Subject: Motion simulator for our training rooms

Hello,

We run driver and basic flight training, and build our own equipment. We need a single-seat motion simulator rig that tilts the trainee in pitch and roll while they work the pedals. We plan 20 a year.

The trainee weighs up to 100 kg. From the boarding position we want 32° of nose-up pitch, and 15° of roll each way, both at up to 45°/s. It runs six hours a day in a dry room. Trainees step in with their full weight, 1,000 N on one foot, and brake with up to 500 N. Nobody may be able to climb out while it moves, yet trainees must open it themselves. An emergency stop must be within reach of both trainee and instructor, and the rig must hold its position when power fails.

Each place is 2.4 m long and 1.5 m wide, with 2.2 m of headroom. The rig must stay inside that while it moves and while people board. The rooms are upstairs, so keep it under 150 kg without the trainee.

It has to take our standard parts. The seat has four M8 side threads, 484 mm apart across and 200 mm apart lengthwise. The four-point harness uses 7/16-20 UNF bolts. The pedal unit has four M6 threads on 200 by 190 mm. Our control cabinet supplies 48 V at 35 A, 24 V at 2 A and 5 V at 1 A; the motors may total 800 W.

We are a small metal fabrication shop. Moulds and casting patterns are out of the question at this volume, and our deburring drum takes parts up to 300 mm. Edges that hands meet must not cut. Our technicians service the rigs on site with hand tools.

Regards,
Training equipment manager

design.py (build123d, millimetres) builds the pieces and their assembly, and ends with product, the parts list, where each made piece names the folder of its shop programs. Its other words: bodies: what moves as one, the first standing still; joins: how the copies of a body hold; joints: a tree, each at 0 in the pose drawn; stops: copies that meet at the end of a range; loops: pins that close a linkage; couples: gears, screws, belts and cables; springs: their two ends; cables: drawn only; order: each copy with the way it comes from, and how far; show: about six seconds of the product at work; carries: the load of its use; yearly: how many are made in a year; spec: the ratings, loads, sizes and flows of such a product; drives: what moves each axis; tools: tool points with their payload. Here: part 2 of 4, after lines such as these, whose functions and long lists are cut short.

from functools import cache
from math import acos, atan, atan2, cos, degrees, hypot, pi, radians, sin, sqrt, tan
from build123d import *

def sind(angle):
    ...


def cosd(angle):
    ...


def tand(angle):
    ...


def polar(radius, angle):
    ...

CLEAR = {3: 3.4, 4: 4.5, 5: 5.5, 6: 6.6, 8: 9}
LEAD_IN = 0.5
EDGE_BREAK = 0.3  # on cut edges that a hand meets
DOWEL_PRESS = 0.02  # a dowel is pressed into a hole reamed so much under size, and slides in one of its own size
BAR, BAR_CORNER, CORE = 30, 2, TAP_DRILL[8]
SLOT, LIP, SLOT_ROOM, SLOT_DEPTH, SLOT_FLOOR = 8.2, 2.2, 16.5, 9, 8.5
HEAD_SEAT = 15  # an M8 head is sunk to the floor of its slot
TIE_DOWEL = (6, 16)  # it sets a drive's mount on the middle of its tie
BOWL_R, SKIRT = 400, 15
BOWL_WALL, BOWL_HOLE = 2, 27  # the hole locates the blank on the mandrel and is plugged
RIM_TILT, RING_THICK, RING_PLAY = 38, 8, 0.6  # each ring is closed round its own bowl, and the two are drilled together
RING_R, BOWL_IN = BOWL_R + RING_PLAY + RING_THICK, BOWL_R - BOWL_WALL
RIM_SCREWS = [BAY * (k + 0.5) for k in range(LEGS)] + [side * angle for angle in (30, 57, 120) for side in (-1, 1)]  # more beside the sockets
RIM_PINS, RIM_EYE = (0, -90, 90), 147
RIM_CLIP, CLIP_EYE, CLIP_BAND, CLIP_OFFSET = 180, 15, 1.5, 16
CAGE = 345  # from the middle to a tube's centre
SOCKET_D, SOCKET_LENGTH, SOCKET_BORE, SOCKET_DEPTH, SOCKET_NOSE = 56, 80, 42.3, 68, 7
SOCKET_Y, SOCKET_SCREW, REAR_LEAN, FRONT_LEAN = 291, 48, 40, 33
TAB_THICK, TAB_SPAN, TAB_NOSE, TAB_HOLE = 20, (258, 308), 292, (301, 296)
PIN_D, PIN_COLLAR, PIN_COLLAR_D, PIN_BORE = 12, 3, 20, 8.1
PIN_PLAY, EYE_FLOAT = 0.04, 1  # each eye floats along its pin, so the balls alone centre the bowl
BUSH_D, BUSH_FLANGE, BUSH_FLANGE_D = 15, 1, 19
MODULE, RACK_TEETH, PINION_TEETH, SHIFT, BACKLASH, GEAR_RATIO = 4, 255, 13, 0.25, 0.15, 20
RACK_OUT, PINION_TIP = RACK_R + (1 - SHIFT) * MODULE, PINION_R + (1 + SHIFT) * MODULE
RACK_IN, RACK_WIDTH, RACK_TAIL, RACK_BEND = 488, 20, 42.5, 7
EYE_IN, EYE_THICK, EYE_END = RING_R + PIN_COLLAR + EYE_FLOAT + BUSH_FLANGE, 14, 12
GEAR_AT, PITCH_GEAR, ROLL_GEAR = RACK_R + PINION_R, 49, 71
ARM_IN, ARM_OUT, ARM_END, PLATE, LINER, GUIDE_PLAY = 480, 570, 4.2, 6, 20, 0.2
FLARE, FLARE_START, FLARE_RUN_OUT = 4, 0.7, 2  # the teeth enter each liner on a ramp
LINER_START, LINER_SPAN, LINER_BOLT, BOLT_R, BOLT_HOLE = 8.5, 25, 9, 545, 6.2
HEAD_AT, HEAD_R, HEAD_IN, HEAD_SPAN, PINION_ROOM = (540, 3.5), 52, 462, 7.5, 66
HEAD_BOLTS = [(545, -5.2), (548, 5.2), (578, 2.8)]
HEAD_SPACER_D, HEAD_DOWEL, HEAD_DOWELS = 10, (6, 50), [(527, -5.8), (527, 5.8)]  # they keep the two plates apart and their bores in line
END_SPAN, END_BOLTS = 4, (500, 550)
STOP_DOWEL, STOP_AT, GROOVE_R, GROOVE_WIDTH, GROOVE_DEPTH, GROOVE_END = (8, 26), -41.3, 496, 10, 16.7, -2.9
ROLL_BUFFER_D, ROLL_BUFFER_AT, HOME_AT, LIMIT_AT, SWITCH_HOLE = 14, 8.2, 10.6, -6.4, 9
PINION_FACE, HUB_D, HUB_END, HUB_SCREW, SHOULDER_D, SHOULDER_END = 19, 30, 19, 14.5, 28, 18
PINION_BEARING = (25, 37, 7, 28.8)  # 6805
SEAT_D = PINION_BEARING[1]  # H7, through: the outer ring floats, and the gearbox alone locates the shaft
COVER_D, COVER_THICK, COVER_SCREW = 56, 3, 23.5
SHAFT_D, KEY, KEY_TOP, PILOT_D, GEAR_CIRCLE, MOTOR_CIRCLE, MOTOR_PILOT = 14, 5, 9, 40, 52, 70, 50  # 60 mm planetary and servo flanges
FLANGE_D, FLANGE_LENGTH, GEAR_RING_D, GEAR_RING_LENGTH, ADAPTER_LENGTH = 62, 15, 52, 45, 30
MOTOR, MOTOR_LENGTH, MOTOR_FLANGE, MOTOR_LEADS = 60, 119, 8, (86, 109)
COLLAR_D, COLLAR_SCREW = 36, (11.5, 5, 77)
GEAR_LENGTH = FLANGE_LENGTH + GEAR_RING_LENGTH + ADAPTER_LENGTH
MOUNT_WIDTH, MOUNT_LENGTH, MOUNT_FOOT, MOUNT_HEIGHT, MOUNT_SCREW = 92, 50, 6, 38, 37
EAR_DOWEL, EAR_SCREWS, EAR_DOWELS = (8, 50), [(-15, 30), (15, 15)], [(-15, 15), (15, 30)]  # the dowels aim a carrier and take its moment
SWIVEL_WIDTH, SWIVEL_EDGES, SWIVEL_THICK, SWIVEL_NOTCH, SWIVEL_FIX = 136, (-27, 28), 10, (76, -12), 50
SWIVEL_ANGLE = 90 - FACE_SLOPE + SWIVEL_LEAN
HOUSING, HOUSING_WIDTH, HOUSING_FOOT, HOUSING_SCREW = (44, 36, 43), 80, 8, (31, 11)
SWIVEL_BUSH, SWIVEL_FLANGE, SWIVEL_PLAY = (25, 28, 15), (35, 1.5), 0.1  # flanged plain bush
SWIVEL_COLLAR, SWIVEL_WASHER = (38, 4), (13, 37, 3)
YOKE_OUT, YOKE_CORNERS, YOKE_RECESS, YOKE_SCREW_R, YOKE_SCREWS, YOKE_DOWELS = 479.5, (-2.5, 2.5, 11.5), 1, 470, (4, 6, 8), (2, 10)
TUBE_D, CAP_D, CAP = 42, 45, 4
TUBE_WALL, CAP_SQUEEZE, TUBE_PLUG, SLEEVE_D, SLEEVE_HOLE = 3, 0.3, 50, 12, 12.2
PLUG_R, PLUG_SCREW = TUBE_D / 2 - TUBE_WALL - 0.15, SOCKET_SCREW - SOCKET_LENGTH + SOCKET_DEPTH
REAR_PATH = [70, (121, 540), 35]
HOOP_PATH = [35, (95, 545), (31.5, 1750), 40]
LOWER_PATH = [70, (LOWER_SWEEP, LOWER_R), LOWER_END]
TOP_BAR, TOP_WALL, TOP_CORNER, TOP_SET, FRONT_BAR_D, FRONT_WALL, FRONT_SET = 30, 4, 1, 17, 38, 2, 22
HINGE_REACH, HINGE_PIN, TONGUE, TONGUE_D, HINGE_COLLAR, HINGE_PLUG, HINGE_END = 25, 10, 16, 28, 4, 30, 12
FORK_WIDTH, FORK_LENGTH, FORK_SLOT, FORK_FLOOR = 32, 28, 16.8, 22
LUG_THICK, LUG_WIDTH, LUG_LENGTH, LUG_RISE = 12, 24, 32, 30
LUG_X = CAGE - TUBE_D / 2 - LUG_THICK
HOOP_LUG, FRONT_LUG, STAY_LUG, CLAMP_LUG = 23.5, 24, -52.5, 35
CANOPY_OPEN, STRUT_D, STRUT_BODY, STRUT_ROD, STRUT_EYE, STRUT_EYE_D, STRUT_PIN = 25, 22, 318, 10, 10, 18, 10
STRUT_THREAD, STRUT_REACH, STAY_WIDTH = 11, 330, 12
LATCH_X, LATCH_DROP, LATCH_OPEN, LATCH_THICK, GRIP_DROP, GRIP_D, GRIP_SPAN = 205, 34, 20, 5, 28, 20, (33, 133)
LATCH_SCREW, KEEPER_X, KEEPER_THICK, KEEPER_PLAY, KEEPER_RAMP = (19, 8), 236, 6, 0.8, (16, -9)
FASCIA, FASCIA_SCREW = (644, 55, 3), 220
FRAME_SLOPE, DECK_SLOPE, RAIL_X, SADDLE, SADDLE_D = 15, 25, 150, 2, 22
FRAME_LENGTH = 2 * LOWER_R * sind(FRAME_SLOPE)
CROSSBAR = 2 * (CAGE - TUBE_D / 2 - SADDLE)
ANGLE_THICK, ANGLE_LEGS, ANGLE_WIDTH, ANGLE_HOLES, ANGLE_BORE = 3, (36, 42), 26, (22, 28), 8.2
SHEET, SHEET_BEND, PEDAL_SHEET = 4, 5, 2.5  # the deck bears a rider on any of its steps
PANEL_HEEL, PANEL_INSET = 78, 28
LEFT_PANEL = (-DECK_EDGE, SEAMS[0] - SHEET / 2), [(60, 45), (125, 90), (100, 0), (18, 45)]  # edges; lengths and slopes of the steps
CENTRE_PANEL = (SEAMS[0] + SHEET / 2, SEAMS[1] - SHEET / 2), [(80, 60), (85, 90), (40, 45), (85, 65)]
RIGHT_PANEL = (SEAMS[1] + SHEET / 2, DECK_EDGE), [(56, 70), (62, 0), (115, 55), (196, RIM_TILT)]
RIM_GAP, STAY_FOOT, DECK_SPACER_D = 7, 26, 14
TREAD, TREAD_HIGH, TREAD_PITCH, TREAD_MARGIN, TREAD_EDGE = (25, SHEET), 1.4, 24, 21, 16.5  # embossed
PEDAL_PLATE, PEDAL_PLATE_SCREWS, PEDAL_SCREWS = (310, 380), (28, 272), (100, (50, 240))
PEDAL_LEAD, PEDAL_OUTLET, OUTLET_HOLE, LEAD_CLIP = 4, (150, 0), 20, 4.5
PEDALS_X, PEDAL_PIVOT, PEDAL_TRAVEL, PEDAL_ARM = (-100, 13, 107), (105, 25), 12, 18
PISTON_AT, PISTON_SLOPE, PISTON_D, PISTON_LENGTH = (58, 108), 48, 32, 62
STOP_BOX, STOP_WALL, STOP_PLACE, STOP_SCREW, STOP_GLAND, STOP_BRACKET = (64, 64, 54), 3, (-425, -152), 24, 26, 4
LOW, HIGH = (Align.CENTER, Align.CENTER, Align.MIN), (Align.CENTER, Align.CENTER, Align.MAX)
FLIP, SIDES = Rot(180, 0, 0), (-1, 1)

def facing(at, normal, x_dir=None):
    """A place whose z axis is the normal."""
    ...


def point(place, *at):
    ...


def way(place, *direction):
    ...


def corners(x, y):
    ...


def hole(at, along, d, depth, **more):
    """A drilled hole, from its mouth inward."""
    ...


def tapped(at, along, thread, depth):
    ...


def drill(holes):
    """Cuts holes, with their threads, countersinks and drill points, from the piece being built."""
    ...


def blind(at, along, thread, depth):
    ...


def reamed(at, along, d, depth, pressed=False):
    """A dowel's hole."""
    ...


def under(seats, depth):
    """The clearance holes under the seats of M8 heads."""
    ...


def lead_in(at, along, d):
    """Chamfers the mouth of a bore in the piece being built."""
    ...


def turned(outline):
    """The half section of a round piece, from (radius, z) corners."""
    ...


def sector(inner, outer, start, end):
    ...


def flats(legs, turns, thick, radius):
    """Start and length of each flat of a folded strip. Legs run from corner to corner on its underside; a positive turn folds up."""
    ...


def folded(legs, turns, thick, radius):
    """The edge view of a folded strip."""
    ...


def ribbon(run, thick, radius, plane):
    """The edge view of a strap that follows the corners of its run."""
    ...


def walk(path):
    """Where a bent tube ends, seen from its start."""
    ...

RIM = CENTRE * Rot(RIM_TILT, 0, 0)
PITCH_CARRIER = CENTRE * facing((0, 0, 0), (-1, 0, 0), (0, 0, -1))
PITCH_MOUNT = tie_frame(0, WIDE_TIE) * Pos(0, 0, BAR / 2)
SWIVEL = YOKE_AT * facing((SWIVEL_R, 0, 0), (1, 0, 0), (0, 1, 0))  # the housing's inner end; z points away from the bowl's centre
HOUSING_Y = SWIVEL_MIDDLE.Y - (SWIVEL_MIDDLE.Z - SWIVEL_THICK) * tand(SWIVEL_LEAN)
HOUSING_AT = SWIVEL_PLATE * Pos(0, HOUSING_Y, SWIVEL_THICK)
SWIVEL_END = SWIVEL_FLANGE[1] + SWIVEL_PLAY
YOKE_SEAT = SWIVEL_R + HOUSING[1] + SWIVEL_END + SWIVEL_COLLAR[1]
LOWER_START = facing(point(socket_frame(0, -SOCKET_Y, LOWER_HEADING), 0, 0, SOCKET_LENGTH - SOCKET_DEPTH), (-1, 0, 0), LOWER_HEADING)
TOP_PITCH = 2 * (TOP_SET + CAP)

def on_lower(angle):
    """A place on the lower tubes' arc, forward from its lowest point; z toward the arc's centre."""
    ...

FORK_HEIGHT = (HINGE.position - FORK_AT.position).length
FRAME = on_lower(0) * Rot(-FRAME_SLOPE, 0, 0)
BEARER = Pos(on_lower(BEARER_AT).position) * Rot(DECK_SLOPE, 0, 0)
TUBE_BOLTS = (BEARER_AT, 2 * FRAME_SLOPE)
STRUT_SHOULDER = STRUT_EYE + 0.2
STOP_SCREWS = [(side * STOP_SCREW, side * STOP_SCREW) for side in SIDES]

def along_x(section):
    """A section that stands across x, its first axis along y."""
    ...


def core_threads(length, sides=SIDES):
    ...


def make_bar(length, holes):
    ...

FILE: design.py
# ---------------------------------------------------------------- drives
def tooth_gap(teeth, shift):
    """One involute gap, half a pitch from the x axis."""
    pitch_r = MODULE * teeth / 2
    base, root = pitch_r * cosd(20), pitch_r - (1.25 - shift) * MODULE

    def flank(radius, side):
        roll = acos(min(base / radius, 1))
        half_tooth = (pi * MODULE + 4 * shift * MODULE * tand(20) - BACKLASH) / 4 / pitch_r + tand(20) - radians(20) - tan(roll) + roll
        return polar(radius, 180 / teeth + side * (180 / teeth - degrees(half_tooth)))

    start, end = max(base, root), pitch_r + (1.05 + shift) * MODULE
    with BuildSketch() as gap:
        with BuildLine():
            for side in SIDES:
                Spline(*(flank(start + (end - start) * (k / 5) ** 2, side) for k in range(6)))
                if base > root:
                    Line(flank(root, side), flank(start, side))
            for radius in (root, end):
                ThreePointArc(flank(radius, -1), flank(radius, 0), flank(radius, 1))
        make_face()
    return gap.sketch


def rack_outline():
    """An arc about the bowl's centre that turns back in a U to the eye, which lies on the x axis."""
    with BuildSketch() as outline:
        with BuildLine():
            for radius, x in ((RACK_OUT, EYE_IN), (RACK_IN, EYE_IN + EYE_THICK)):
                bend = (radius * cosd(RACK_BEND) - x) / (1 + cosd(RACK_BEND))
                arc = CenterArc((0, 0), radius, -RACK_TAIL, RACK_TAIL + RACK_BEND)
                turn = JernArc(arc @ 1, arc % 1, bend, 180 - RACK_BEND)
                Line(turn @ 1, (x, -EYE_END))
            Line((EYE_IN, -EYE_END), (EYE_IN + EYE_THICK, -EYE_END))
            Line(polar(RACK_IN, -RACK_TAIL), polar(RACK_OUT, -RACK_TAIL))
        make_face()
        fillet(outline.vertices().sort_by(Axis.Y)[:4], 2)
    return outline.sketch


RACK_HOLES = [hole((EYE_IN, 0, 0), (1, 0, 0), BUSH_D - 0.25, EYE_THICK + 7, ream=BUSH_D, countersink=BUSH_D + 2 * LEAD_IN)]
RACK_HOLES += [reamed((*polar(GROOVE_R, STOP_AT), RACK_WIDTH / 2), (0, 0, -1), STOP_DOWEL[0], RACK_WIDTH + 5, pressed=True)]


def make_rack():
    step = 360 / RACK_TEETH
    with BuildPart() as rack:
        with BuildSketch():
            add(rack_outline())
            with Locations(*(Rot(0, 0, k * step) for k in range(-int(RACK_TAIL / step) - 1, int(RACK_BEND / step) + 4))):
                add(tooth_gap(RACK_TEETH, -SHIFT), mode=Mode.SUBTRACT)
        extrude(amount=RACK_WIDTH / 2, both=True)
        drill(RACK_HOLES)
    return rack.part


JOURNAL_D, JOURNAL_END = PINION_BEARING[0] + 0.01, SHOULDER_END + PINION_BEARING[2]  # k5, ground
PINION_OUTLINE = [
    (HUB_D / 2 - LEAD_IN, HUB_END), (HUB_D / 2, HUB_END - LEAD_IN), (HUB_D / 2, PINION_FACE / 2),
    (PINION_TIP - 1, PINION_FACE / 2), (PINION_TIP, PINION_FACE / 2 - 1),
    (PINION_TIP, 1 - PINION_FACE / 2), (PINION_TIP - 1, -PINION_FACE / 2),
    (SHOULDER_D / 2, -PINION_FACE / 2), (SHOULDER_D / 2, -SHOULDER_END), (JOURNAL_D / 2, -SHOULDER_END),
    (JOURNAL_D / 2, LEAD_IN - JOURNAL_END), (PINION_BEARING[0] / 2 - LEAD_IN, -JOURNAL_END),
]
KEYWAY_TOP = KEY_TOP + 0.3
PINION_HOLES = [tapped((HUB_D / 2, 0, HUB_SCREW), (-1, 0, 0), 5, 8)]


def make_pinion():
    with BuildPart() as pinion:
        revolve(turned([(SHAFT_D / 2, HUB_END), *PINION_OUTLINE, (SHAFT_D / 2, -JOURNAL_END)]), Axis.Z)
        with BuildSketch():
            with PolarLocations(0, PINION_TEETH):
                add(tooth_gap(PINION_TEETH, SHIFT))
            Rectangle(KEYWAY_TOP, KEY, align=(Align.MIN, Align.CENTER))
        extrude(amount=JOURNAL_END, both=True, mode=Mode.SUBTRACT)
        drill(PINION_HOLES)
    return pinion.part


def liner_angles(gear):
    """The middles of the arm liners that fit below a head."""
    return [LINER_START + LINER_SPAN * (k + 0.5) for k in range(int((gear - HEAD_SPAN - LINER_START) / LINER_SPAN))]


ROLL_BUFFER = polar(GROOVE_R, liner_angles(ROLL_GEAR)[0] + ROLL_BUFFER_AT)


def in_head(gear, spots):
    return [polar(radius, gear + angle) for radius, angle in spots]


def carrier_bolts(gear):
    found = [polar(radius, ARM_END + END_SPAN / 2) for radius in END_BOLTS]
    found += [polar(BOLT_R, middle + side * LINER_BOLT) for middle in liner_angles(gear) for side in SIDES]
    return found + in_head(gear, HEAD_BOLTS) + [ROLL_BUFFER] * (gear == ROLL_GEAR)


def in_carrier(carrier, place, *at):
    """A point of another piece, seen in a carrier's plane."""
    found = point(carrier.inverse() * place, *at)
    return found.X, found.Y


def in_ear(gear, on_mount, on_yoke):
    if gear == PITCH_GEAR:
        return [in_carrier(PITCH_CARRIER, PITCH_MOUNT, 0, y, z) for y, z in on_mount]
    return [polar(YOKE_SCREW_R, SWIVEL_ANGLE + angle) for angle in on_yoke]


def ear_screws(gear):
    return in_ear(gear, EAR_SCREWS, YOKE_SCREWS)


def ear_dowels(gear):
    return in_ear(gear, EAR_DOWELS, YOKE_DOWELS)


def plate_dowels(gear, motor_side):
    """The reamed holes of a carrier plate, by size; the head's dowels are pressed into the motor's plate."""
    return {HEAD_DOWEL[0] - DOWEL_PRESS * motor_side: in_head(gear, HEAD_DOWELS), EAR_DOWEL[0]: ear_dowels(gear)}


def gear_screws(gear):
    return [tuple(point(Rot(0, 0, gear) * Pos(GEAR_AT, 0), *polar(GEAR_CIRCLE / 2, 45 + 90 * k)))[:2] for k in range(4)]


def plate_outline(gear):
    """A carrier plate: arm, ear and round head."""
    centre, foot = Vector(polar(HEAD_AT[0], gear + HEAD_AT[1])), Vector(polar(ARM_OUT, gear - HEAD_SPAN))
    top = gear + HEAD_AT[1] + 90 - degrees(acos(HEAD_R / HEAD_AT[0]))
    crown = polar(sqrt(HEAD_AT[0] ** 2 - HEAD_R ** 2), top)
    cheek = centre + (foot - centre).normalized().rotate(Axis.Z, degrees(acos(HEAD_R / (foot - centre).length))) * HEAD_R
    with BuildSketch() as outline:
        with BuildLine():
            if gear == PITCH_GEAR:
                ear = [in_carrier(PITCH_CARRIER, PITCH_MOUNT, 0, y, z) for y, z in ((-MOUNT_LENGTH / 2, MOUNT_FOOT + 1), (MOUNT_LENGTH / 2, MOUNT_FOOT + 1), (MOUNT_LENGTH / 2, MOUNT_HEIGHT + 2))]
                root = degrees(atan2(ear[0][1], ear[0][0]))
                Polyline(polar(ARM_IN, root), *ear[1:], polar(HEAD_IN, top), crown)
            else:
                root = SWIVEL_ANGLE - 1.5
                Line(polar(ARM_IN, root), polar(HEAD_IN, root + 1.5))
                CenterArc((0, 0), HEAD_IN, root + 1.5, top - root - 1.5)
                Line(polar(HEAD_IN, top), crown)
            CenterArc((0, 0), ARM_IN, ARM_END, root - ARM_END)
            RadiusArc(crown, cheek, HEAD_R)
            Line(cheek, foot)
            CenterArc((0, 0), ARM_OUT, ARM_END, gear - HEAD_SPAN - ARM_END)
            Line(polar(ARM_IN, ARM_END), polar(ARM_OUT, ARM_END))
        make_face()
        fillet(outline.vertices().sort_by_distance(polar(HEAD_IN, top))[0], 15)
        fillet(outline.vertices().sort_by(Axis.Y)[:2], 4)
    return outline.sketch


def switches_at(gear):
    """The home switch, which sees the rack's tail at the inner end of its stroke, and the limit switch, which loses it at the outer."""
    return [polar(GROOVE_R, liner_angles(gear)[0] + (HOME_AT if gear == ROLL_GEAR else -HOME_AT)), polar(GROOVE_R, gear + LIMIT_AT)]


def cover_holes(gear):
    return [tapped((*polar(GEAR_AT + side * COVER_SCREW, gear), PLATE), (0, 0, -1), 4, PLATE + 2) for side in SIDES]


def make_carrier_plate(gear, motor_side):
    """It lies on z = 0. Its bore opens toward the motor: up for pitch, down for roll."""
    mouth, inward = (*polar(GEAR_AT, gear), PLATE * (gear == PITCH_GEAR)), (0, 0, -1 if gear == PITCH_GEAR else 1)
    with BuildPart() as plate:
        extrude(plate_outline(gear), PLATE)
        with Locations(*carrier_bolts(gear), *ear_screws(gear)):
            Hole(BOLT_HOLE / 2)
        with Locations(polar(GEAR_AT, gear)):
            Hole((PILOT_D if motor_side else SEAT_D) / 2)
        for d, spots in plate_dowels(gear, motor_side).items():
            with Locations(*spots):
                Hole(d / 2)
        if motor_side:
            with Locations(*gear_screws(gear)):
                Hole(CLEAR[5] / 2)
        else:
            with Locations(*switches_at(gear)):
                Hole(4)
            drill(cover_holes(gear))
        lead_in(mouth, inward, PILOT_D if motor_side else SEAT_D)
    return plate.part


def make_pitch_motor_plate():
    return make_carrier_plate(PITCH_GEAR, True)


def make_pitch_bearing_plate():
    return make_carrier_plate(PITCH_GEAR, False)


def make_roll_motor_plate():
    return make_carrier_plate(ROLL_GEAR, True)


def make_roll_bearing_plate():
    return make_carrier_plate(ROLL_GEAR, False)


COVER_SCREWS = [(side * COVER_SCREW, 0) for side in SIDES]


def make_bearing_cover():
    with BuildPart() as cover:
        Cylinder(COVER_D / 2, COVER_THICK, align=LOW)
        with Locations(*COVER_SCREWS):
            Hole(CLEAR[4] / 2)
    return cover.part


CHANNEL, CHANNEL_DEPTH = (RACK_IN - GUIDE_PLAY, RACK_OUT + GUIDE_PLAY), RACK_WIDTH / 2 + GUIDE_PLAY
LINER_HALF = LINER_SPAN / 2 - 0.05
LINER_BOLTS = [polar(BOLT_R, side * LINER_BOLT) for side in SIDES]
LINER_BUFFERS, LINER_SWITCHES = ([polar(GROOVE_R, side * angle) for side in SIDES] for angle in (ROLL_BUFFER_AT, HOME_AT))
HEAD_SPACER = CLEAR[6], [(HEAD_SPACER_D / 2 - 0.3, 2 * LINER), (HEAD_SPACER_D / 2, 2 * LINER - 0.3), (HEAD_SPACER_D / 2, 0)]
ARM_GROOVE, HEAD_GROOVE = (-LINER_HALF - 1, LINER_HALF + 1), (-HEAD_SPAN - 1, GROOVE_END)
HEAD_HOLES = {HEAD_SPACER_D + 0.2: HEAD_BOLTS, BOLT_HOLE: HEAD_DOWELS}


def channel_outline(half):
    """The rack's way through a liner; it runs out beyond both ends."""
    (inner, outer), end, start = CHANNEL, half + FLARE_RUN_OUT, half - FLARE_START
    with BuildSketch() as outline:
        with BuildLine():
            CenterArc((0, 0), inner, -end, 2 * end)
            CenterArc((0, 0), outer, -start, 2 * start)
            for side in SIDES:
                Polyline(polar(inner, side * end), polar(outer + FLARE, side * end), polar(outer, side * start))
        make_face()
    return outline.sketch


def groove_outline(start, end):
    """The way of the rack's stop dowel."""
    with BuildLine() as middle:
        CenterArc((0, 0), GROOVE_R, start, end - start)
    with BuildSketch() as outline:
        SlotArc(middle.edge(), GROOVE_WIDTH)
    return outline.sketch


def make_arm_liner():
    """Half of the rack's guide; the joint face is z = 0."""
    with BuildPart() as liner:
        extrude(sector(ARM_IN, ARM_OUT, -LINER_HALF, LINER_HALF), -LINER, dir=(0, 0, 1))
        extrude(channel_outline(LINER_HALF), -CHANNEL_DEPTH, dir=(0, 0, 1), mode=Mode.SUBTRACT)
        extrude(groove_outline(*ARM_GROOVE), -GROOVE_DEPTH, dir=(0, 0, 1), mode=Mode.SUBTRACT)
        with Locations(*LINER_BOLTS, *LINER_BUFFERS):
            Hole(BOLT_HOLE / 2)
        with Locations(*LINER_SWITCHES):
            Hole(SWITCH_HOLE / 2)
    return liner.part


def head_outline():
    with BuildSketch() as outline:
        add(plate_outline(ROLL_GEAR).rotate(Axis.Z, -ROLL_GEAR))
        add(sector(ARM_IN, 2 * ARM_OUT, -HEAD_SPAN + 0.1, HEAD_SPAN), mode=Mode.INTERSECT)
    return outline.sketch


def make_head_liner(hand=1):
    with BuildPart() as liner:
        extrude(head_outline(), -LINER, dir=(0, 0, 1))
        extrude(channel_outline(HEAD_SPAN), -CHANNEL_DEPTH, dir=(0, 0, 1), mode=Mode.SUBTRACT)
        with Locations((GEAR_AT, 0)):
            Hole(PINION_ROOM / 2)
        extrude(groove_outline(*HEAD_GROOVE), -GROOVE_DEPTH, dir=(0, 0, 1), mode=Mode.SUBTRACT)
        for d, spots in HEAD_HOLES.items():
            with Locations(*in_head(0, spots)):
                Hole(d / 2)
        with Locations(polar(GROOVE_R, LIMIT_AT)):
            Hole(SWITCH_HOLE / 2)
        if hand < 0:
            mirror(about=Plane.XZ, mode=Mode.REPLACE)
    return liner.part


def make_head_cover():
    return make_head_liner(-1)


def make_head_spacer():
    return make_sleeve(*HEAD_SPACER)


def make_end_block():
    with BuildPart() as block:
        extrude(sector(ARM_IN, ARM_OUT, -END_SPAN / 2, END_SPAN / 2), LINER, both=True)
        with Locations(*((radius, 0) for radius in END_BOLTS)):
            Hole(BOLT_HOLE / 2)
    return block.part


MOUNT_SCREWS = corners(MOUNT_SCREW, BAR / 2)
MOUNT_HOLES = [blind((side * LINER, y, z), (-side, 0, 0), 6, 12) for side in SIDES for y, z in EAR_SCREWS]
MOUNT_HOLES += [reamed((LINER, y, z), (-1, 0, 0), EAR_DOWEL[0], 2 * LINER + 4, pressed=True) for y, z in EAR_DOWELS]
MOUNT_HOLES += [reamed((0, 0, 0), (0, 0, 1), TIE_DOWEL[0], MOUNT_HEIGHT + 4, pressed=True)]


def make_pitch_mount():
    with BuildPart() as mount:
        Box(MOUNT_WIDTH, MOUNT_LENGTH, MOUNT_FOOT, align=LOW)
        Box(2 * LINER, MOUNT_LENGTH, MOUNT_HEIGHT, align=LOW)
        with Locations(*MOUNT_SCREWS):
            Hole(CLEAR[6] / 2)
        drill(MOUNT_HOLES)
    return mount.part


SWIVEL_SCREWS, HOUSING_SCREWS = corners(SWIVEL_FIX, BAR / 2), corners(*HOUSING_SCREW)
SWIVEL_PLATE_HOLES = [tapped((x, y + HOUSING_Y, SWIVEL_THICK), (0, 0, -1), 6, SWIVEL_THICK + 2) for x, y in HOUSING_SCREWS]
SWIVEL_PLATE_HOLES += [hole((x, y, SWIVEL_THICK), (0, 0, -1), CLEAR[6], SWIVEL_THICK + 3) for x, y in SWIVEL_SCREWS]
SWIVEL_PLATE_HOLES += [reamed((0, 0, 0), (0, 0, 1), TIE_DOWEL[0], SWIVEL_THICK + 4, pressed=True)]


def swivel_outline():
    """The notch leaves room for the carrier to swing."""
    with BuildSketch() as outline:
        with Locations((0, SWIVEL_EDGES[0])):
            RectangleRounded(SWIVEL_WIDTH, SWIVEL_EDGES[1] - SWIVEL_EDGES[0], 4, align=(Align.CENTER, Align.MIN))
        with Locations((0, SWIVEL_NOTCH[1])):
            RectangleRounded(SWIVEL_NOTCH[0], BAR, 5, align=(Align.CENTER, Align.MAX), mode=Mode.SUBTRACT)
    return outline.sketch


def make_swivel_plate():
    with BuildPart() as plate:
        extrude(swivel_outline(), SWIVEL_THICK)
        drill(SWIVEL_PLATE_HOLES)
    return plate.part


BUSH_SEATS = [Location(), Pos(0, 0, HOUSING[1]) * FLIP]  # seen from the swivel; z points into the bore
HOUSING_ENDS = [HOUSING_AT.inverse() * SWIVEL * seat for seat in BUSH_SEATS]


def make_swivel_housing():
    """A pillow block whose bore points at the bowl's centre."""
    with BuildPart() as housing:
        Box(HOUSING_WIDTH, 2 * HOUSING[1], HOUSING_FOOT, align=LOW)
        Box(HOUSING[0], 2 * HOUSING[1], HOUSING[2], align=LOW)
        for end in HOUSING_ENDS:
            split(bisect_by=Plane(end), keep=Keep.TOP)
            lead_in(end.position, way(end, 0, 0, 1), SWIVEL_BUSH[1])
        with Locations(HOUSING_ENDS[0]):
            Cylinder(SWIVEL_BUSH[1] / 2, HOUSING[1], align=LOW, mode=Mode.SUBTRACT)
        with Locations(*HOUSING_SCREWS):
            Hole(CLEAR[6] / 2)
    return housing.part


def make_swivel_bush():
    (bore, outside, length), (flange, thick) = SWIVEL_BUSH, SWIVEL_FLANGE
    return make_sleeve(bore, [(outside / 2 - 0.4, length), (outside / 2 + 0.025, length - 1), (outside / 2 + 0.025, 0), (flange / 2, 0), (flange / 2, -thick)])


YOKE_HOLES = [blind((*polar(YOKE_SCREW_R, angle), side * LINER), (0, 0, -side), 6, 12) for angle in YOKE_SCREWS for side in SIDES]
YOKE_HOLES += [reamed((*polar(YOKE_SCREW_R, angle), LINER), (0, 0, -1), EAR_DOWEL[0], 2 * LINER + 4, pressed=True) for angle in YOKE_DOWELS]
YOKE_HOLES += [tapped((YOKE_SEAT, 0, 0), (1, 0, 0), 12, YOKE_OUT - YOKE_SEAT + 4)]
YOKE_PILOT = SWIVEL_COLLAR[0] + 0.1


def yoke_outline():
    inner = (YOKE_SEAT - YOKE_RECESS) / cosd(YOKE_CORNERS[0])
    with BuildSketch() as outline:
        Polygon(*(polar(YOKE_OUT, angle) for angle in YOKE_CORNERS), *(polar(inner, angle) for angle in reversed(YOKE_CORNERS)), align=None)
    return outline.sketch


def make_yoke():
    with BuildPart() as yoke:
        extrude(yoke_outline(), LINER, both=True)
        drill([hole((YOKE_SEAT, 0, 0), (-1, 0, 0), YOKE_PILOT, SWIVEL_COLLAR[1]), *YOKE_HOLES])
    return yoke.part


SWIVEL_SHANK, SWIVEL_RUN = HOUSING[1] + 2 * SWIVEL_END, SWIVEL_BUSH[0] / 2 - 0.02
SWIVEL_PIN = SWIVEL_WASHER[0], [(SWIVEL_RUN - LEAD_IN, SWIVEL_SHANK), (SWIVEL_RUN, SWIVEL_SHANK - LEAD_IN), (SWIVEL_RUN, 0), (SWIVEL_COLLAR[0] / 2, 0), (SWIVEL_COLLAR[0] / 2, -SWIVEL_COLLAR[1])]


def make_swivel_pin():
    return make_sleeve(*SWIVEL_PIN)


def sleeve_outline(outside, length):
    return [(outside / 2 - 0.3, length), (outside / 2, length - 0.3), (outside / 2, 0)]


def make_sleeve(bore, outline):
    with BuildPart() as sleeve:
        revolve(turned([(bore / 2, outline[0][1]), *outline, (bore / 2, outline[-1][1])]), Axis.Z)
    return sleeve.part


PIN_LENGTH = PIN_COLLAR + BUSH_FLANGE + EYE_THICK + 2 * EYE_FLOAT
RIM_PIN = PIN_BORE, [(PIN_D / 2 - LEAD_IN, PIN_LENGTH), (PIN_D / 2 - PIN_PLAY, PIN_LENGTH - LEAD_IN), (PIN_D / 2 - PIN_PLAY, PIN_COLLAR), (PIN_COLLAR_D / 2, PIN_COLLAR), (PIN_COLLAR_D / 2, 0)]
EYE_BUSH = PIN_D, [(BUSH_D / 2 - 0.3, EYE_THICK), (BUSH_D / 2 + 0.02, EYE_THICK - 1), (BUSH_D / 2 + 0.02, 0), (BUSH_FLANGE_D / 2, 0), (BUSH_FLANGE_D / 2, -BUSH_FLANGE)]


def make_rim_pin():
    return make_sleeve(*RIM_PIN)


def make_eye_bush():
    return make_sleeve(*EYE_BUSH)


GEAR_HOLES = [polar(GEAR_CIRCLE / 2, 45 + 90 * k) for k in range(4)]
MOTOR_HOLES = [polar(MOTOR_CIRCLE / 2, 45 + 90 * k) for k in range(4)]
COLLAR_AT = facing(COLLAR_SCREW, (0, 1, 0))


def make_gear_flange():
    """The gearbox's parts share an origin on its output face; the motor is toward +z."""
    with BuildPart() as flange:
        revolve(turned([(8.55, -3), (PILOT_D / 2 - 0.02, -3), (PILOT_D / 2 - 0.02, 0), (FLANGE_D / 2, 0), (FLANGE_D / 2, FLANGE_LENGTH - 3), (GEAR_RING_D / 2 + 2, FLANGE_LENGTH), (8.55, FLANGE_LENGTH)]), Axis.Z)
        with Locations(*GEAR_HOLES):
            Cylinder(2.5, 9, align=LOW, mode=Mode.SUBTRACT)
    return flange.part


def make_gear_ring():
    with BuildPart() as ring:
        with Locations((0, 0, FLANGE_LENGTH)):
            Cylinder(GEAR_RING_D / 2, GEAR_RING_LENGTH, align=LOW)
        Hole(22, GEAR_LENGTH)
    return ring.part


def make_gear_adapter():
    with BuildPart() as adapter:
        with BuildSketch(Plane.XY.offset(GEAR_LENGTH)):
            RectangleRounded(FLANGE_D, FLANGE_D, 6)
        extrude(amount=-ADAPTER_LENGTH)
        Hole(COLLAR_D / 2 + 2, GEAR_LENGTH)
        with Locations(COLLAR_AT):
            Cylinder(4, FLANGE_D, align=LOW, mode=Mode.SUBTRACT)
        with Locations((0, 0, GEAR_LENGTH)):
            Hole(MOTOR_PILOT / 2, 3.5)
            with Locations(*MOTOR_HOLES):
                Hole(2, 11)
    return adapter.part


def make_gear_output():
    cage = FLANGE_LENGTH + GEAR_RING_LENGTH - 0.1
    with BuildPart() as output:
        revolve(turned([(0, -35), (SHAFT_D / 2 - LEAD_IN, -35), (SHAFT_D / 2 - 0.01, LEAD_IN - 35), (SHAFT_D / 2 - 0.01, -7), (8.5, -7), (8.5, FLANGE_LENGTH + 0.1), (21.5, FLANGE_LENGTH + 0.1), (21.5, cage), (4.1, cage), (4.1, 39.9), (0, 39.9)]), Axis.Z)
        with Locations((0, 0, -8)):
            Box(KEY_TOP, KEY - 0.02, 25, align=(Align.MIN, Align.CENTER, Align.MAX))
    return output.part


def make_gear_sun():
    hub = GEAR_LENGTH - ADAPTER_LENGTH
    with BuildPart() as sun:
        revolve(turned([(0, 40), (4, 40), (4, hub), (COLLAR_D / 2, hub), (COLLAR_D / 2, GEAR_LENGTH - 4), (SHAFT_D / 2, GEAR_LENGTH - 4), (SHAFT_D / 2, hub + 4), (0, hub + 4)]), Axis.Z)
        with Locations((0, 0, hub + 4)):
            Box(COLLAR_D, 1.5, ADAPTER_LENGTH, align=(Align.MIN, Align.CENTER, Align.MIN), mode=Mode.SUBTRACT)
        with Locations(COLLAR_AT):
            Cylinder(3.8, COLLAR_D, align=LOW, mode=Mode.SUBTRACT)
            Hole(CLEAR[4] / 2, COLLAR_SCREW[1])
            Hole(2, COLLAR_D)
    return sun.part


def make_motor():
    with BuildPart() as motor:
        with BuildSketch():
            RectangleRounded(MOTOR, MOTOR, 5)
        extrude(amount=MOTOR_FLANGE)
        with BuildSketch(Plane.XY.offset(MOTOR_FLANGE)) as body:
            Rectangle(MOTOR, MOTOR)
            chamfer(body.vertices(), 10)
            with Locations(*MOTOR_HOLES):
                Circle(4.5, mode=Mode.SUBTRACT)
        extrude(amount=MOTOR_LENGTH - MOTOR_FLANGE)
        Cylinder(MOTOR_PILOT / 2 - 0.02, 3, align=HIGH)
        with Locations(*MOTOR_HOLES):
            Hole(CLEAR[4] / 2)
        for seam in (0.62 * MOTOR_LENGTH, 0.84 * MOTOR_LENGTH):  # brake and encoder covers
            with BuildSketch(Plane.XY.offset(seam)):
                Rectangle(2 * MOTOR, 2 * MOTOR)
                Rectangle(MOTOR - 1.5, MOTOR - 1.5, mode=Mode.SUBTRACT)
            extrude(amount=1, mode=Mode.SUBTRACT)
        with Locations(*(facing((MOTOR / 2 - 1, 0, z), (1, 0, 0)) for z in MOTOR_LEADS)):
            Cone(8, 5.5, 11, align=LOW)
        revolve(turned([(0, -3), (7.05, -3), (7.05, 13.9), (16.3, 13.9), (16.3, 68.1), (7.05, 68.1), (7.05, 101), (0, 101)]), Axis.Z, mode=Mode.SUBTRACT)
    return motor.part


def make_motor_rotor():
    with BuildPart() as rotor:
        revolve(turned([(0, -25), (SHAFT_D / 2, -25), (SHAFT_D / 2, 14), (16, 14), (16, 68), (SHAFT_D / 2, 68), (SHAFT_D / 2, 100), (0, 100)]), Axis.Z)
    return rotor.part


# ---------------------------------------------------------------- bowl
def rim_holes(radius, depth, pin):
    sizes = [*((angle, CLEAR[6]) for angle in (*RIM_SCREWS, RIM_CLIP, RIM_EYE)), *((angle, pin) for angle in RIM_PINS)]
    return [hole(polar(radius + 0.2, angle - 90), polar(-1, angle - 90), d, depth) for angle, d in sizes]


BOWL_HOLES, RING_HOLES = rim_holes(BOWL_R, BOWL_WALL + 4, CLEAR[8]), rim_holes(RING_R, RING_THICK + 3, PIN_BORE)


def make_bowl():
    with BuildPart() as bowl:
        with BuildSketch(Plane.XZ):
            with BuildLine():
                ends = []
                for radius in (BOWL_R, BOWL_IN):
                    bottom = (BOWL_HOLE / 2, -sqrt(radius ** 2 - BOWL_HOLE ** 2 / 4))
                    RadiusArc((radius, 0), bottom, radius)
                    Line((radius, 0), (radius, SKIRT))
                    ends.append((bottom, (radius, SKIRT)))
                for outer, inner in zip(*ends):
                    Line(outer, inner)
            make_face()
        revolve(axis=Axis.Z)
        drill(BOWL_HOLES)
    return bowl.part


def make_bowl_plug():
    with BuildPart() as plug:
        Cylinder(BOWL_HOLE / 2 - 0.1, BOWL_WALL, align=LOW)
    return plug.part


def make_rim_ring():
    with BuildPart() as ring:
        Cylinder(RING_R, 2 * SKIRT)
        Hole(RING_R - RING_THICK)
        drill(RING_HOLES)
    return ring.part


SOCKET_OUTLINE = [(SOCKET_D / 2 - 1, SOCKET_LENGTH), (SOCKET_D / 2, SOCKET_LENGTH - 1), (SOCKET_D / 2, SOCKET_NOSE), (SOCKET_D / 2 - SOCKET_NOSE, 0)]
SOCKET_INSIDE = [(SOCKET_BORE / 2 + 1, SOCKET_LENGTH), (SOCKET_BORE / 2, SOCKET_LENGTH - 1), (SOCKET_BORE / 2, SOCKET_LENGTH - SOCKET_DEPTH)]
SOCKET_DRAIN = 24
SOCKET_HOLES = [hole((SOCKET_D / 2, 0, SOCKET_SCREW), (-1, 0, 0), CLEAR[8], 10, countersink=18)]


def make_socket():
    with BuildPart() as socket:
        revolve(turned([*SOCKET_OUTLINE, (SOCKET_DRAIN / 2, 0), (SOCKET_DRAIN / 2, SOCKET_LENGTH - SOCKET_DEPTH), *reversed(SOCKET_INSIDE)]), Axis.Z)
        drill(SOCKET_HOLES)
    return socket.part


TAB_HOLES = [tapped((*TAB_HOLE, TAB_THICK / 2), (0, 0, -1), 6, TAB_THICK + 2)]


def tab_outline():
    edge, (near, far) = CAGE - SOCKET_D / 2, TAB_SPAN
    with BuildSketch() as outline:
        Polygon((edge, near), (edge, far), (TAB_NOSE, far), (TAB_NOSE - 30, far - 30), (edge - 24, near - 20), align=None)
        Circle(RING_R, mode=Mode.SUBTRACT)
    return outline.sketch


def make_socket_tab():
    with BuildPart() as tab:
        extrude(tab_outline(), TAB_THICK / 2, both=True)
        drill(TAB_HOLES)
    return tab.part


def make_stop_bracket():
    """A shelf on the rim ring, with its origin under the middle of the stop box."""
    with BuildPart() as bracket:
        with BuildSketch():
            with Locations((STOP_BOX[0] / 2, 0)):
                RectangleRounded(2 * STOP_BOX[0] + 4, STOP_BOX[1] + 4, 8)
            with Locations((-STOP_PLACE[0], -STOP_PLACE[1])):
                Circle(RING_R, mode=Mode.SUBTRACT)
            with Locations(*STOP_SCREWS):
                Circle(CLEAR[4] / 2, mode=Mode.SUBTRACT)
        extrude(amount=-STOP_BRACKET)
    return bracket.part


# ---------------------------------------------------------------- cage
def make_tube(path, holes=()):
    with BuildPart() as tube:
        with BuildLine() as line:
            for k, move in enumerate(path):
                start = walk(path[:k])
                if isinstance(move, tuple):
                    JernArc(start.position, way(start, 1, 0, 0), move[1], move[0])
                else:
                    Line(start.position, point(start, move, 0, 0))
        with BuildSketch(Plane.YZ):
            Circle(TUBE_D / 2)
            Circle(TUBE_D / 2 - TUBE_WALL, mode=Mode.SUBTRACT)
        sweep(path=line.wire())
        drill(holes)
    return tube.part

REAR_HOLES = [hole((PLUG_SCREW, TUBE_D / 2, 0), (0, -1, 0), CLEAR[8], TUBE_WALL + 3)]
LOWER_HOLES = REAR_HOLES + [hole(point(LOWER_START.inverse() * on_lower(angle), TUBE_D / 2, 0, 0), (0, 0, 1), SLEEVE_HOLE, TUBE_D + 1) for angle in TUBE_BOLTS]


def make_rear_tube():
    return make_tube(REAR_PATH, REAR_HOLES)


def make_lower_tube():
    return make_tube(LOWER_PATH, LOWER_HOLES)


def make_hoop():
    return make_tube(HOOP_PATH)


TUBE_PLUG_OUTLINE = [(PLUG_R - 1, TUBE_PLUG), (PLUG_R, TUBE_PLUG - 1), (PLUG_R, 0)]
TUBE_PLUG_HOLES = [blind((PLUG_R, 0, PLUG_SCREW), (-1, 0, 0), 8, 24)]
TUBE_SLEEVE = 8.4, sleeve_outline(SLEEVE_D, TUBE_D + SADDLE)


def make_tube_plug():
    """The socket's screw draws it, and the tube's wall with it, against the bore."""
    with BuildPart() as plug:
        revolve(turned([(0, TUBE_PLUG), *TUBE_PLUG_OUTLINE, (0, 0)]), Axis.Z)
        drill(TUBE_PLUG_HOLES)
    return plug.part


def make_tube_sleeve():
    """It keeps a crossbar's screw from crushing the tube."""
    return make_sleeve(*TUBE_SLEEVE)


COPE_R = TUBE_D / 2
COPES = [hole((side * CAGE, -TUBE_D / 2, 0), (0, 1, 0), TUBE_D, TUBE_D + 15) for side in SIDES]


def coped_half(width):
    """Half the sawn length of a bar that is coped between the tubes."""
    return round(CAGE - sqrt(COPE_R ** 2 - (width / 2 - 1) ** 2), 1)


def make_coped_bar(section, width, holes):
    with BuildPart() as bar:
        extrude(along_x(section), coped_half(width), both=True)
        drill([*COPES, *holes])
    return bar.part


def top_section():
    with BuildSketch() as section:
        RectangleRounded(TOP_BAR, TOP_BAR, TOP_CORNER)
        Rectangle(TOP_BAR - 2 * TOP_WALL, TOP_BAR - 2 * TOP_WALL, mode=Mode.SUBTRACT)
    return section.sketch


VENT = [hole((0, 0, -TOP_BAR / 2), (0, 0, 1), 4, TOP_WALL + 2)]
LATCH_HOLES = VENT + [tapped((x, y, -TOP_BAR / 2), (0, 0, 1), 4, TOP_WALL + 2) for x, y in corners(LATCH_X - LATCH_SCREW[0], LATCH_SCREW[1])]
FRONT_VENT = [hole((0, 0, -FRONT_BAR_D / 2), (0, 0, 1), 4, FRONT_WALL + 2)]
CANOPY_BAR_HOLES = VENT + [tapped((side * FASCIA_SCREW, -TOP_BAR / 2, 0), (0, 1, 0), 4, TOP_WALL + 2) for side in SIDES]
FASCIA_SCREWS = [(side * FASCIA_SCREW, 0) for side in SIDES]


def make_latch_bar():
    return make_coped_bar(top_section(), TOP_BAR, LATCH_HOLES)


def make_canopy_bar():
    return make_coped_bar(top_section(), TOP_BAR, CANOPY_BAR_HOLES)


def make_fascia():
    with BuildPart() as fascia:
        with BuildSketch():
            with Locations((0, (TOP_BAR - FASCIA[1]) / 2)):
                RectangleRounded(*FASCIA[:2], 3)
            with Locations(*FASCIA_SCREWS):
                Circle(CLEAR[4] / 2, mode=Mode.SUBTRACT)
        extrude(amount=FASCIA[2])
    return fascia.part


def make_front_bar():
    with BuildSketch() as section:
        Circle(FRONT_BAR_D / 2)
        Circle(FRONT_BAR_D / 2 - FRONT_WALL, mode=Mode.SUBTRACT)
    return make_coped_bar(section.sketch, FRONT_BAR_D, FRONT_VENT)


def fork_outline():
    """Seen along the lower tube, whose centre is the origin."""
    with BuildSketch() as outline:
        with Locations((0, FORK_HEIGHT + HINGE_END)):
            Rectangle(FORK_WIDTH, FORK_HEIGHT + HINGE_END - 15, align=(Align.CENTER, Align.MAX))
        Circle(COPE_R + 0.05, mode=Mode.SUBTRACT)
        with Locations((0, FORK_HEIGHT - FORK_FLOOR)):
            Rectangle(FORK_SLOT, 2 * FORK_FLOOR, align=(Align.CENTER, Align.MIN), mode=Mode.SUBTRACT)
        fillet(outline.vertices().filter_by(lambda v: abs(v.Y - FORK_HEIGHT + FORK_FLOOR) < 0.01), 5.5)
    return outline.sketch


FORK_HOLES = [hole((FORK_WIDTH / 2, FORK_HEIGHT, 0), (-1, 0, 0), HINGE_PIN - 0.2, FORK_WIDTH + 5, ream=HINGE_PIN, countersink=HINGE_PIN + 2 * LEAD_IN)]


def make_hinge_fork():
    with BuildPart() as fork:
        extrude(fork_outline(), FORK_LENGTH / 2, both=True)
        drill(FORK_HOLES)
    return fork.part


HINGE_EYE_OUTLINE = [
    (PLUG_R - 1, HINGE_REACH + HINGE_PLUG), (PLUG_R, HINGE_REACH + HINGE_PLUG - 1), (PLUG_R, HINGE_REACH), (TUBE_D / 2, HINGE_REACH),
    (TUBE_D / 2, HINGE_REACH - HINGE_COLLAR), (TONGUE_D / 2, HINGE_REACH - HINGE_COLLAR), (TONGUE_D / 2, 5 - HINGE_END), (TONGUE_D / 2 - 5, -HINGE_END),
]
HINGE_EYE_HOLES = [hole((TONGUE / 2, 0, 0), (-1, 0, 0), HINGE_PIN - 0.2, TONGUE + 5, ream=HINGE_PIN, countersink=HINGE_PIN + 2 * LEAD_IN)]


def make_hinge_eye():
    with BuildPart() as eye:
        revolve(turned([(0, HINGE_EYE_OUTLINE[0][1]), *HINGE_EYE_OUTLINE, (0, -HINGE_END)]), Axis.Z)
        with Locations(*((side * TONGUE, 0, HINGE_REACH - HINGE_COLLAR) for side in SIDES)):
            Box(TONGUE, TUBE_D, 2 * HINGE_REACH, align=HIGH, mode=Mode.SUBTRACT)
        drill(HINGE_EYE_HOLES)
    return eye.part


CLIP_AT, CLIP_GROOVE, CLIP_WIDTH = FORK_WIDTH + 0.2, 8, 1.05  # DIN 6799
HINGE_PIN_OUTLINE = [(HINGE_PIN / 2 - LEAD_IN, CLIP_AT + 4), (HINGE_PIN / 2 - 0.025, CLIP_AT + 4 - LEAD_IN), (HINGE_PIN / 2 - 0.025, 0), (8, 0), (8, -3)]


def make_hinge_pin():
    with BuildPart() as pin:
        revolve(turned([(0, CLIP_AT + 4), *HINGE_PIN_OUTLINE, (0, -3)]), Axis.Z)
        with BuildSketch(Plane.XY.offset(CLIP_AT)):
            Circle(HINGE_PIN)
            Circle(CLIP_GROOVE / 2, mode=Mode.SUBTRACT)
        extrude(amount=CLIP_WIDTH, mode=Mode.SUBTRACT)
    return pin.part


LUG_HOLES = [tapped((0, 0, LUG_THICK), (0, 0, -1), 8, LUG_THICK + 3)]


def lug_outline():
    with BuildSketch() as outline:
        with Locations((LUG_LENGTH / 2, 0)):
            SlotCenterToCenter(LUG_LENGTH, LUG_WIDTH)
    return outline.sketch


def make_lug():
    with BuildPart() as lug:
        extrude(lug_outline(), LUG_THICK)
        drill(LUG_HOLES)
    return lug.part


def make_latch_hook():
    """It hangs from the canopy bar and reaches back under the latch, whose pivot is level with the origin. It is tacked on with the canopy shut."""
    root, nose = LATCH_DROP - TOP_BAR / 2, LATCH_THICK / 2 + KEEPER_PLAY
    tip = nose + KEEPER_RAMP[0]
    with BuildPart() as hook:
        with BuildSketch() as outline:
            Polygon((-TOP_PITCH - 11, root), (-TOP_PITCH - 11, -18), (tip, -18), (tip, KEEPER_RAMP[1]), (nose + 2, 1), (nose, 1), (nose, -7), (-TOP_PITCH + 11, -7), (-TOP_PITCH + 11, root), align=None)
            fillet(outline.vertices().group_by(Axis.Y)[0], 6)
        extrude(amount=KEEPER_THICK / 2, both=True)
    return hook.part


def make_latch_base():
    """The latch's parts share an origin on its pivot; the grip is toward +x."""
    top = LATCH_DROP - TOP_BAR / 2
    with BuildPart() as base:
        with Locations((8, 0, top)):
            Box(36, 26, 3, align=HIGH)
        with BuildSketch(Plane.XZ):
            Circle(8)
            Rectangle(16, top, align=(Align.CENTER, Align.MIN))
        extrude(amount=LATCH_THICK, both=True)
        with Locations((0, 0, top - 3)):
            Box(20, LATCH_THICK + 0.2, 2 * top, align=HIGH, mode=Mode.SUBTRACT)
        Cylinder(3, 3 * LATCH_THICK, rotation=(90, 0, 0))
        with Locations(*((LATCH_SCREW[0], side * LATCH_SCREW[1]) for side in SIDES)):
            Hole(CLEAR[4] / 2)
    return base.part


def make_latch_lever():
    with BuildPart() as lever:
        extrude(ribbon([(-33, 0), (8, 0), (24, -GRIP_DROP), (GRIP_SPAN[1] - 15, -GRIP_DROP)], 10, 10, Plane.XZ), LATCH_THICK / 2, both=True)
        Cylinder(7, LATCH_THICK, rotation=(90, 0, 0))
        with Locations((0, 0, 0), (sum(GRIP_SPAN) / 2, 0, -GRIP_DROP)):  # the pivot, and a hole through which the grip is moulded
            Cylinder(3.05, LATCH_THICK, rotation=(90, 0, 0), mode=Mode.SUBTRACT)
    return lever.part


def make_latch_grip():
    with BuildPart() as grip:
        with Locations((sum(GRIP_SPAN) / 2, 0, -GRIP_DROP)):
            Cylinder(GRIP_D / 2, GRIP_SPAN[1] - GRIP_SPAN[0], rotation=(0, 90, 0))
        fillet(grip.edges().filter_by(GeomType.CIRCLE), 4)
        add(make_latch_lever(), mode=Mode.SUBTRACT)
    return grip.part


def strut_eye():
    with BuildSketch(Plane.YZ) as eye:
        Circle(STRUT_EYE_D / 2)
        Circle(STRUT_PIN / 2 + 0.03, mode=Mode.SUBTRACT)
    return eye.sketch


def make_spring_body(d, length, rod):
    """The tube of a gas spring, from its eye along z."""
    with BuildPart() as body:
        revolve(turned([(0, 6), (4, 6), (4, 22), (d / 2 - 3, 22), (d / 2, 26), (d / 2, length - 2), (d / 2 - 2, length), (rod / 2 + 0.05, length), (rod / 2 + 0.05, 40), (0, 40)]), Axis.Z)
        extrude(strut_eye(), STRUT_EYE / 2, both=True)
    return body.part


def make_spring_rod(d, length, sleeve):
    with BuildPart() as rod:
        revolve(turned([(0, 6), (4, 6), (4, 16), (0.8 * d, 16), (0.8 * d, sleeve), (d / 2, sleeve), (d / 2, length), (0, length)]), Axis.Z)
        extrude(strut_eye(), STRUT_EYE / 2, both=True)
    return rod.part


# ---------------------------------------------------------------- deck
CROSSBAR_SEATS = [hole((side * RAIL_X, BAR / 2, 0), (0, -1, 0), HEAD_SEAT, SLOT_DEPTH) for side in SIDES]
CROSSBAR_HOLES = core_threads(CROSSBAR) + under(CROSSBAR_SEATS, BAR + 1)
RAIL = FRAME_LENGTH - BAR
RAIL_HOLES = core_threads(RAIL)


def make_crossbar():
    return make_bar(CROSSBAR, CROSSBAR_SEATS + CROSSBAR_HOLES)


def make_rail():
    return make_bar(RAIL, RAIL_HOLES)


ANGLE_FOLD = ANGLE_LEGS, [90], ANGLE_THICK, ANGLE_THICK
ANGLE_FOOT = Pos(ANGLE_LEGS[0] - ANGLE_HOLES[0], 0, 0)
ANGLE_EYE = facing((ANGLE_LEGS[0], 0, ANGLE_HOLES[1]), (-1, 0, 0), (0, 0, 1))


def make_angle():
    with BuildPart() as angle:
        extrude(folded(*ANGLE_FOLD), ANGLE_WIDTH / 2, both=True)
        with Locations(ANGLE_FOOT):
            Hole(CLEAR[6] / 2, 2 * ANGLE_THICK)
        with Locations(ANGLE_EYE):
            Hole(ANGLE_BORE / 2, 2 * ANGLE_THICK)
    return angle.part


TRAY = FRAME * facing((0, 0, -BAR / 2 - SHEET), (0, 0, 1), (0, 1, 0))  # under the rear crossbar, x toward the seat
BEARER_SEEN = point(TRAY.inverse() * BEARER, 0, 0, BAR / 2)
TRAY_TURN = FRAME_SLOPE + DECK_SLOPE
TRAY_BACK, RAMP = BEARER_SEEN.X - BEARER_SEEN.Z / tand(TRAY_TURN), BEARER_SEEN.Z / sind(TRAY_TURN)


def tray_reach(panel):
    return BAR / 2 + FRAME_LENGTH * (panel is not CENTRE_PANEL)


def panel_place(panel):
    return TRAY * Pos(-tray_reach(panel), -sum(panel[0]) / 2, 0)


def panel_width(panel):
    return panel[0][1] - panel[0][0]


def panel_fold(panel):
    slopes = [-FRAME_SLOPE, DECK_SLOPE, *(slope for _, slope in panel[1])]
    legs = [tray_reach(panel) + TRAY_BACK, RAMP + PANEL_HEEL, *(leg for leg, _ in panel[1])]
    return legs, [after - before for before, after in zip(slopes, slopes[1:])], SHEET, SHEET_BEND


def panel_flat(panel, k):
    return panel_place(panel) * flats(*panel_fold(panel))[k][0]


def panel_screws(panel):
    return panel[0][0] + PANEL_INSET, panel[0][1] - PANEL_INSET


RIGHT_TOP = panel_flat(RIGHT_PANEL, -1)
DECK_SPACER_LENGTH = point(RIM.inverse() * RIGHT_TOP, 0, 0, 0).Z - TAB_THICK / 2
DECK_SPACER_AT = RIM * Pos(TAB_HOLE[0], -TAB_HOLE[1], TAB_THICK / 2)
DECK_SPACER = CLEAR[6], sleeve_outline(DECK_SPACER_D, DECK_SPACER_LENGTH)
STAY_SEAT = point(panel_flat(LEFT_PANEL, 4), STAY_FOOT, 0, SHEET)
STAY_ANGLE = facing((STRUT_SHOULDER + ANGLE_LEGS[0] - LUG_X, STAY_SEAT.Y, STAY_SEAT.Z), (0, 0, 1), (-1, 0, 0))
STAY_TOP = on_lower(STAY_LUG) * facing((0, 0, LUG_RISE), (1, 0, 0), (0, 0, -1))
STAY_END = Vector(0, STAY_SEAT.Y, STAY_SEAT.Z + ANGLE_HOLES[1])
STAY_LENGTH = (STAY_TOP.position - STAY_END).length


def panel_holes(panel):
    """The screw holes of a panel: number of the flat, x and y on it."""
    found = [(0, point(TRAY, x, -across, 0)) for x in ((0,) if panel is CENTRE_PANEL else (0, -FRAME_LENGTH)) for across in panel_screws(panel)]
    found += [(1, point(BEARER, across, 0, BAR / 2)) for across in panel_screws(panel)]
    if panel is LEFT_PANEL:
        found.append((4, (STAY_ANGLE * ANGLE_FOOT).position))
    if panel is RIGHT_PANEL:
        found.append((5, DECK_SPACER_AT.position))
    return [(k, *tuple(point(panel_flat(panel, k).inverse(), *at))[:2]) for k, at in found]


def spread(length, margin, pitch):
    """As many places as fit along a length, about its middle."""
    count = int((length - 2 * margin) // pitch) + 1
    return [length / 2 + pitch * (k - (count - 1) / 2) for k in range(count)]


RIM_CUT = point(RIGHT_TOP.inverse() * RIM, 0, 0, 0)


def panel_treads(panel):
    """The raised bars of a panel: number of the flat, x, y and angle. None lies under a profile or near a hole."""
    found, width, holes = [], panel_width(panel), panel_holes(panel)
    for k, (_, length) in enumerate(flats(*panel_fold(panel))):
        flat = panel_flat(panel, k)
        for row, x in enumerate(spread(length, TREAD_MARGIN, TREAD_PITCH)):
            for y in spread(width, TREAD_EDGE, TREAD_PITCH)[row % 2::2]:
                y -= width / 2
                covered = k == 0 and (abs(point(flat, x, y, 0).X) < RAIL_X + BAR or not BAR + 14 < x < FRAME_LENGTH - 14)
                cut = panel is RIGHT_PANEL and k == 5 and hypot(x - RIM_CUT.X, y - RIM_CUT.Y) < RING_R + RIM_GAP + 20
                if not covered and not cut and all(hypot(x - hx, y - hy) > 24 + 8 * (k == 4) for hk, hx, hy in holes if hk == k):
                    found.append((k, x, y, 45 - 90 * (row % 2)))
    return found


@cache
def tread_form():
    with BuildPart() as form:
        with BuildSketch():
            Rectangle(*(size + 2 * TREAD_HIGH for size in TREAD))
        extrude(amount=TREAD_HIGH, taper=45)
    return form.part


def emboss(places, thick):
    """Presses tread bars up from the sheet being built."""
    with Locations(*(place * Pos(0, 0, thick) for place in places)):
        add(tread_form())
    with Locations(*places):
        add(tread_form(), mode=Mode.SUBTRACT)


def make_panel(panel):
    """A stepped strip of the deck, with the edges of its sides and ends broken."""
    runs = flats(*panel_fold(panel))
    with BuildPart() as sheet:
        extrude(folded(*panel_fold(panel)), panel_width(panel) / 2, both=True)
        if panel is RIGHT_PANEL:
            with Locations(runs[-1][0] * Pos(RIM_CUT.X, RIM_CUT.Y, 0)):
                Hole(RING_R + RIM_GAP, 2 * SHEET)
        across = sheet.edges().filter_by(lambda edge: abs(edge.length - SHEET) < 0.001)
        cuts = sheet.faces().filter_by(lambda face: any(edge in across for edge in face.edges()))
        chamfer([edge for edge in cuts.edges() if edge not in across], EDGE_BREAK)
        with Locations(*(runs[k][0] * Pos(x, y, 0) for k, x, y in panel_holes(panel))):
            Hole(CLEAR[6] / 2, 2 * SHEET)
        emboss([runs[k][0] * Pos(x, y, 0) * Rot(0, 0, angle) for k, x, y, angle in panel_treads(panel)], SHEET)
    return sheet.part


def make_left_panel():
    return make_panel(LEFT_PANEL)


def make_centre_panel():
    return make_panel(CENTRE_PANEL)


def make_right_panel():
    return make_panel(RIGHT_PANEL)


def panel_edge(panel, k, z):
    """Start and end of a panel's flat, seen from the side."""
    return [point(panel_flat(panel, k), x, 0, z).project_to_plane(Plane.YZ) for x in (0, flats(*panel_fold(panel))[k][1])]


def cheek_corners(k):
    """A cheek fills the step between the centre panel and its neighbour, and stiffens both."""
    over = [corner for flat in (3, 4, 5) for corner in panel_edge(CENTRE_PANEL, flat, SHEET)]
    if k == 0:
        shelf = panel_edge(LEFT_PANEL, 4, 0)[1]
        return [*over[3:], shelf, over[3] - Vector(0, 1, 1) * (over[3].Z - shelf.Z)]
    shelf = panel_edge(RIGHT_PANEL, 3, 0)[1]
    return [*over, *reversed(panel_edge(RIGHT_PANEL, 4, 0)), shelf, Vector(0, over[0].Y, shelf.Z)]


def make_cheek(k):
    spots = cheek_corners(k)
    with BuildPart() as cheek:
        with BuildSketch():
            Polygon(*(tuple(spot - spots[0])[1:] for spot in reversed(spots)), align=None)
        extrude(amount=SHEET)
    return cheek.part


def make_left_cheek():
    return make_cheek(0)


def make_right_cheek():
    return make_cheek(1)


def make_deck_spacer():
    return make_sleeve(*DECK_SPACER)


STAY_HOLES = [reamed((STRUT_EYE / 2, 0, z), (-1, 0, 0), STRUT_PIN, STRUT_EYE + 5) for z in (0, STAY_LENGTH)]


def make_stay():
    """A solid prop under the left foothold, cut from plate, with an eye at each end."""
    with BuildPart() as stay:
        with BuildSketch(Plane.YZ):
            with Locations((0, 0), (0, STAY_LENGTH)):
                Circle(STRUT_EYE_D / 2)
            with Locations((0, STAY_LENGTH / 2)):
                Rectangle(STAY_WIDTH, STAY_LENGTH)
        extrude(amount=STRUT_EYE / 2, both=True)
        drill(STAY_HOLES)
    return stay.part


PLATE_SCREWS = [(x, side * RAIL_X) for x in PEDAL_PLATE_SCREWS for side in SIDES]
UNIT_SCREWS = [(x, side * PEDAL_SCREWS[0]) for x in PEDAL_SCREWS[1] for side in SIDES]
PLATE_TREADS = [(x - BAR / 2, side * (PEDAL_PLATE[1] / 2 - TREAD_EDGE), 45 - 90 * (k % 2)) for k, x in enumerate(spread(PEDAL_PLATE[0], TREAD_EDGE, 1.5 * TREAD_PITCH)) for side in SIDES]


def make_pedal_plate():
    with BuildPart() as plate:
        with Locations((-BAR / 2, 0, 0)):
            Box(*PEDAL_PLATE, PEDAL_SHEET, align=(Align.MIN, Align.CENTER, Align.MIN))
        with Locations(*PLATE_SCREWS, *UNIT_SCREWS):
            Hole(CLEAR[6] / 2)
        with Locations(PEDAL_OUTLET):
            Hole(OUTLET_HOLE / 2)
        emboss([Pos(x, y, 0) * Rot(0, 0, angle) for x, y, angle in PLATE_TREADS], PEDAL_SHEET)
    return plate.part


PISTON = Pos(PISTON_AT[0], 0, PISTON_AT[1]) * Rot(0, 90 + PISTON_SLOPE, 0)
PEDAL_PIVOTS = [Pos(PEDAL_PIVOT[0], across, PEDAL_PIVOT[1]) for across in PEDALS_X]
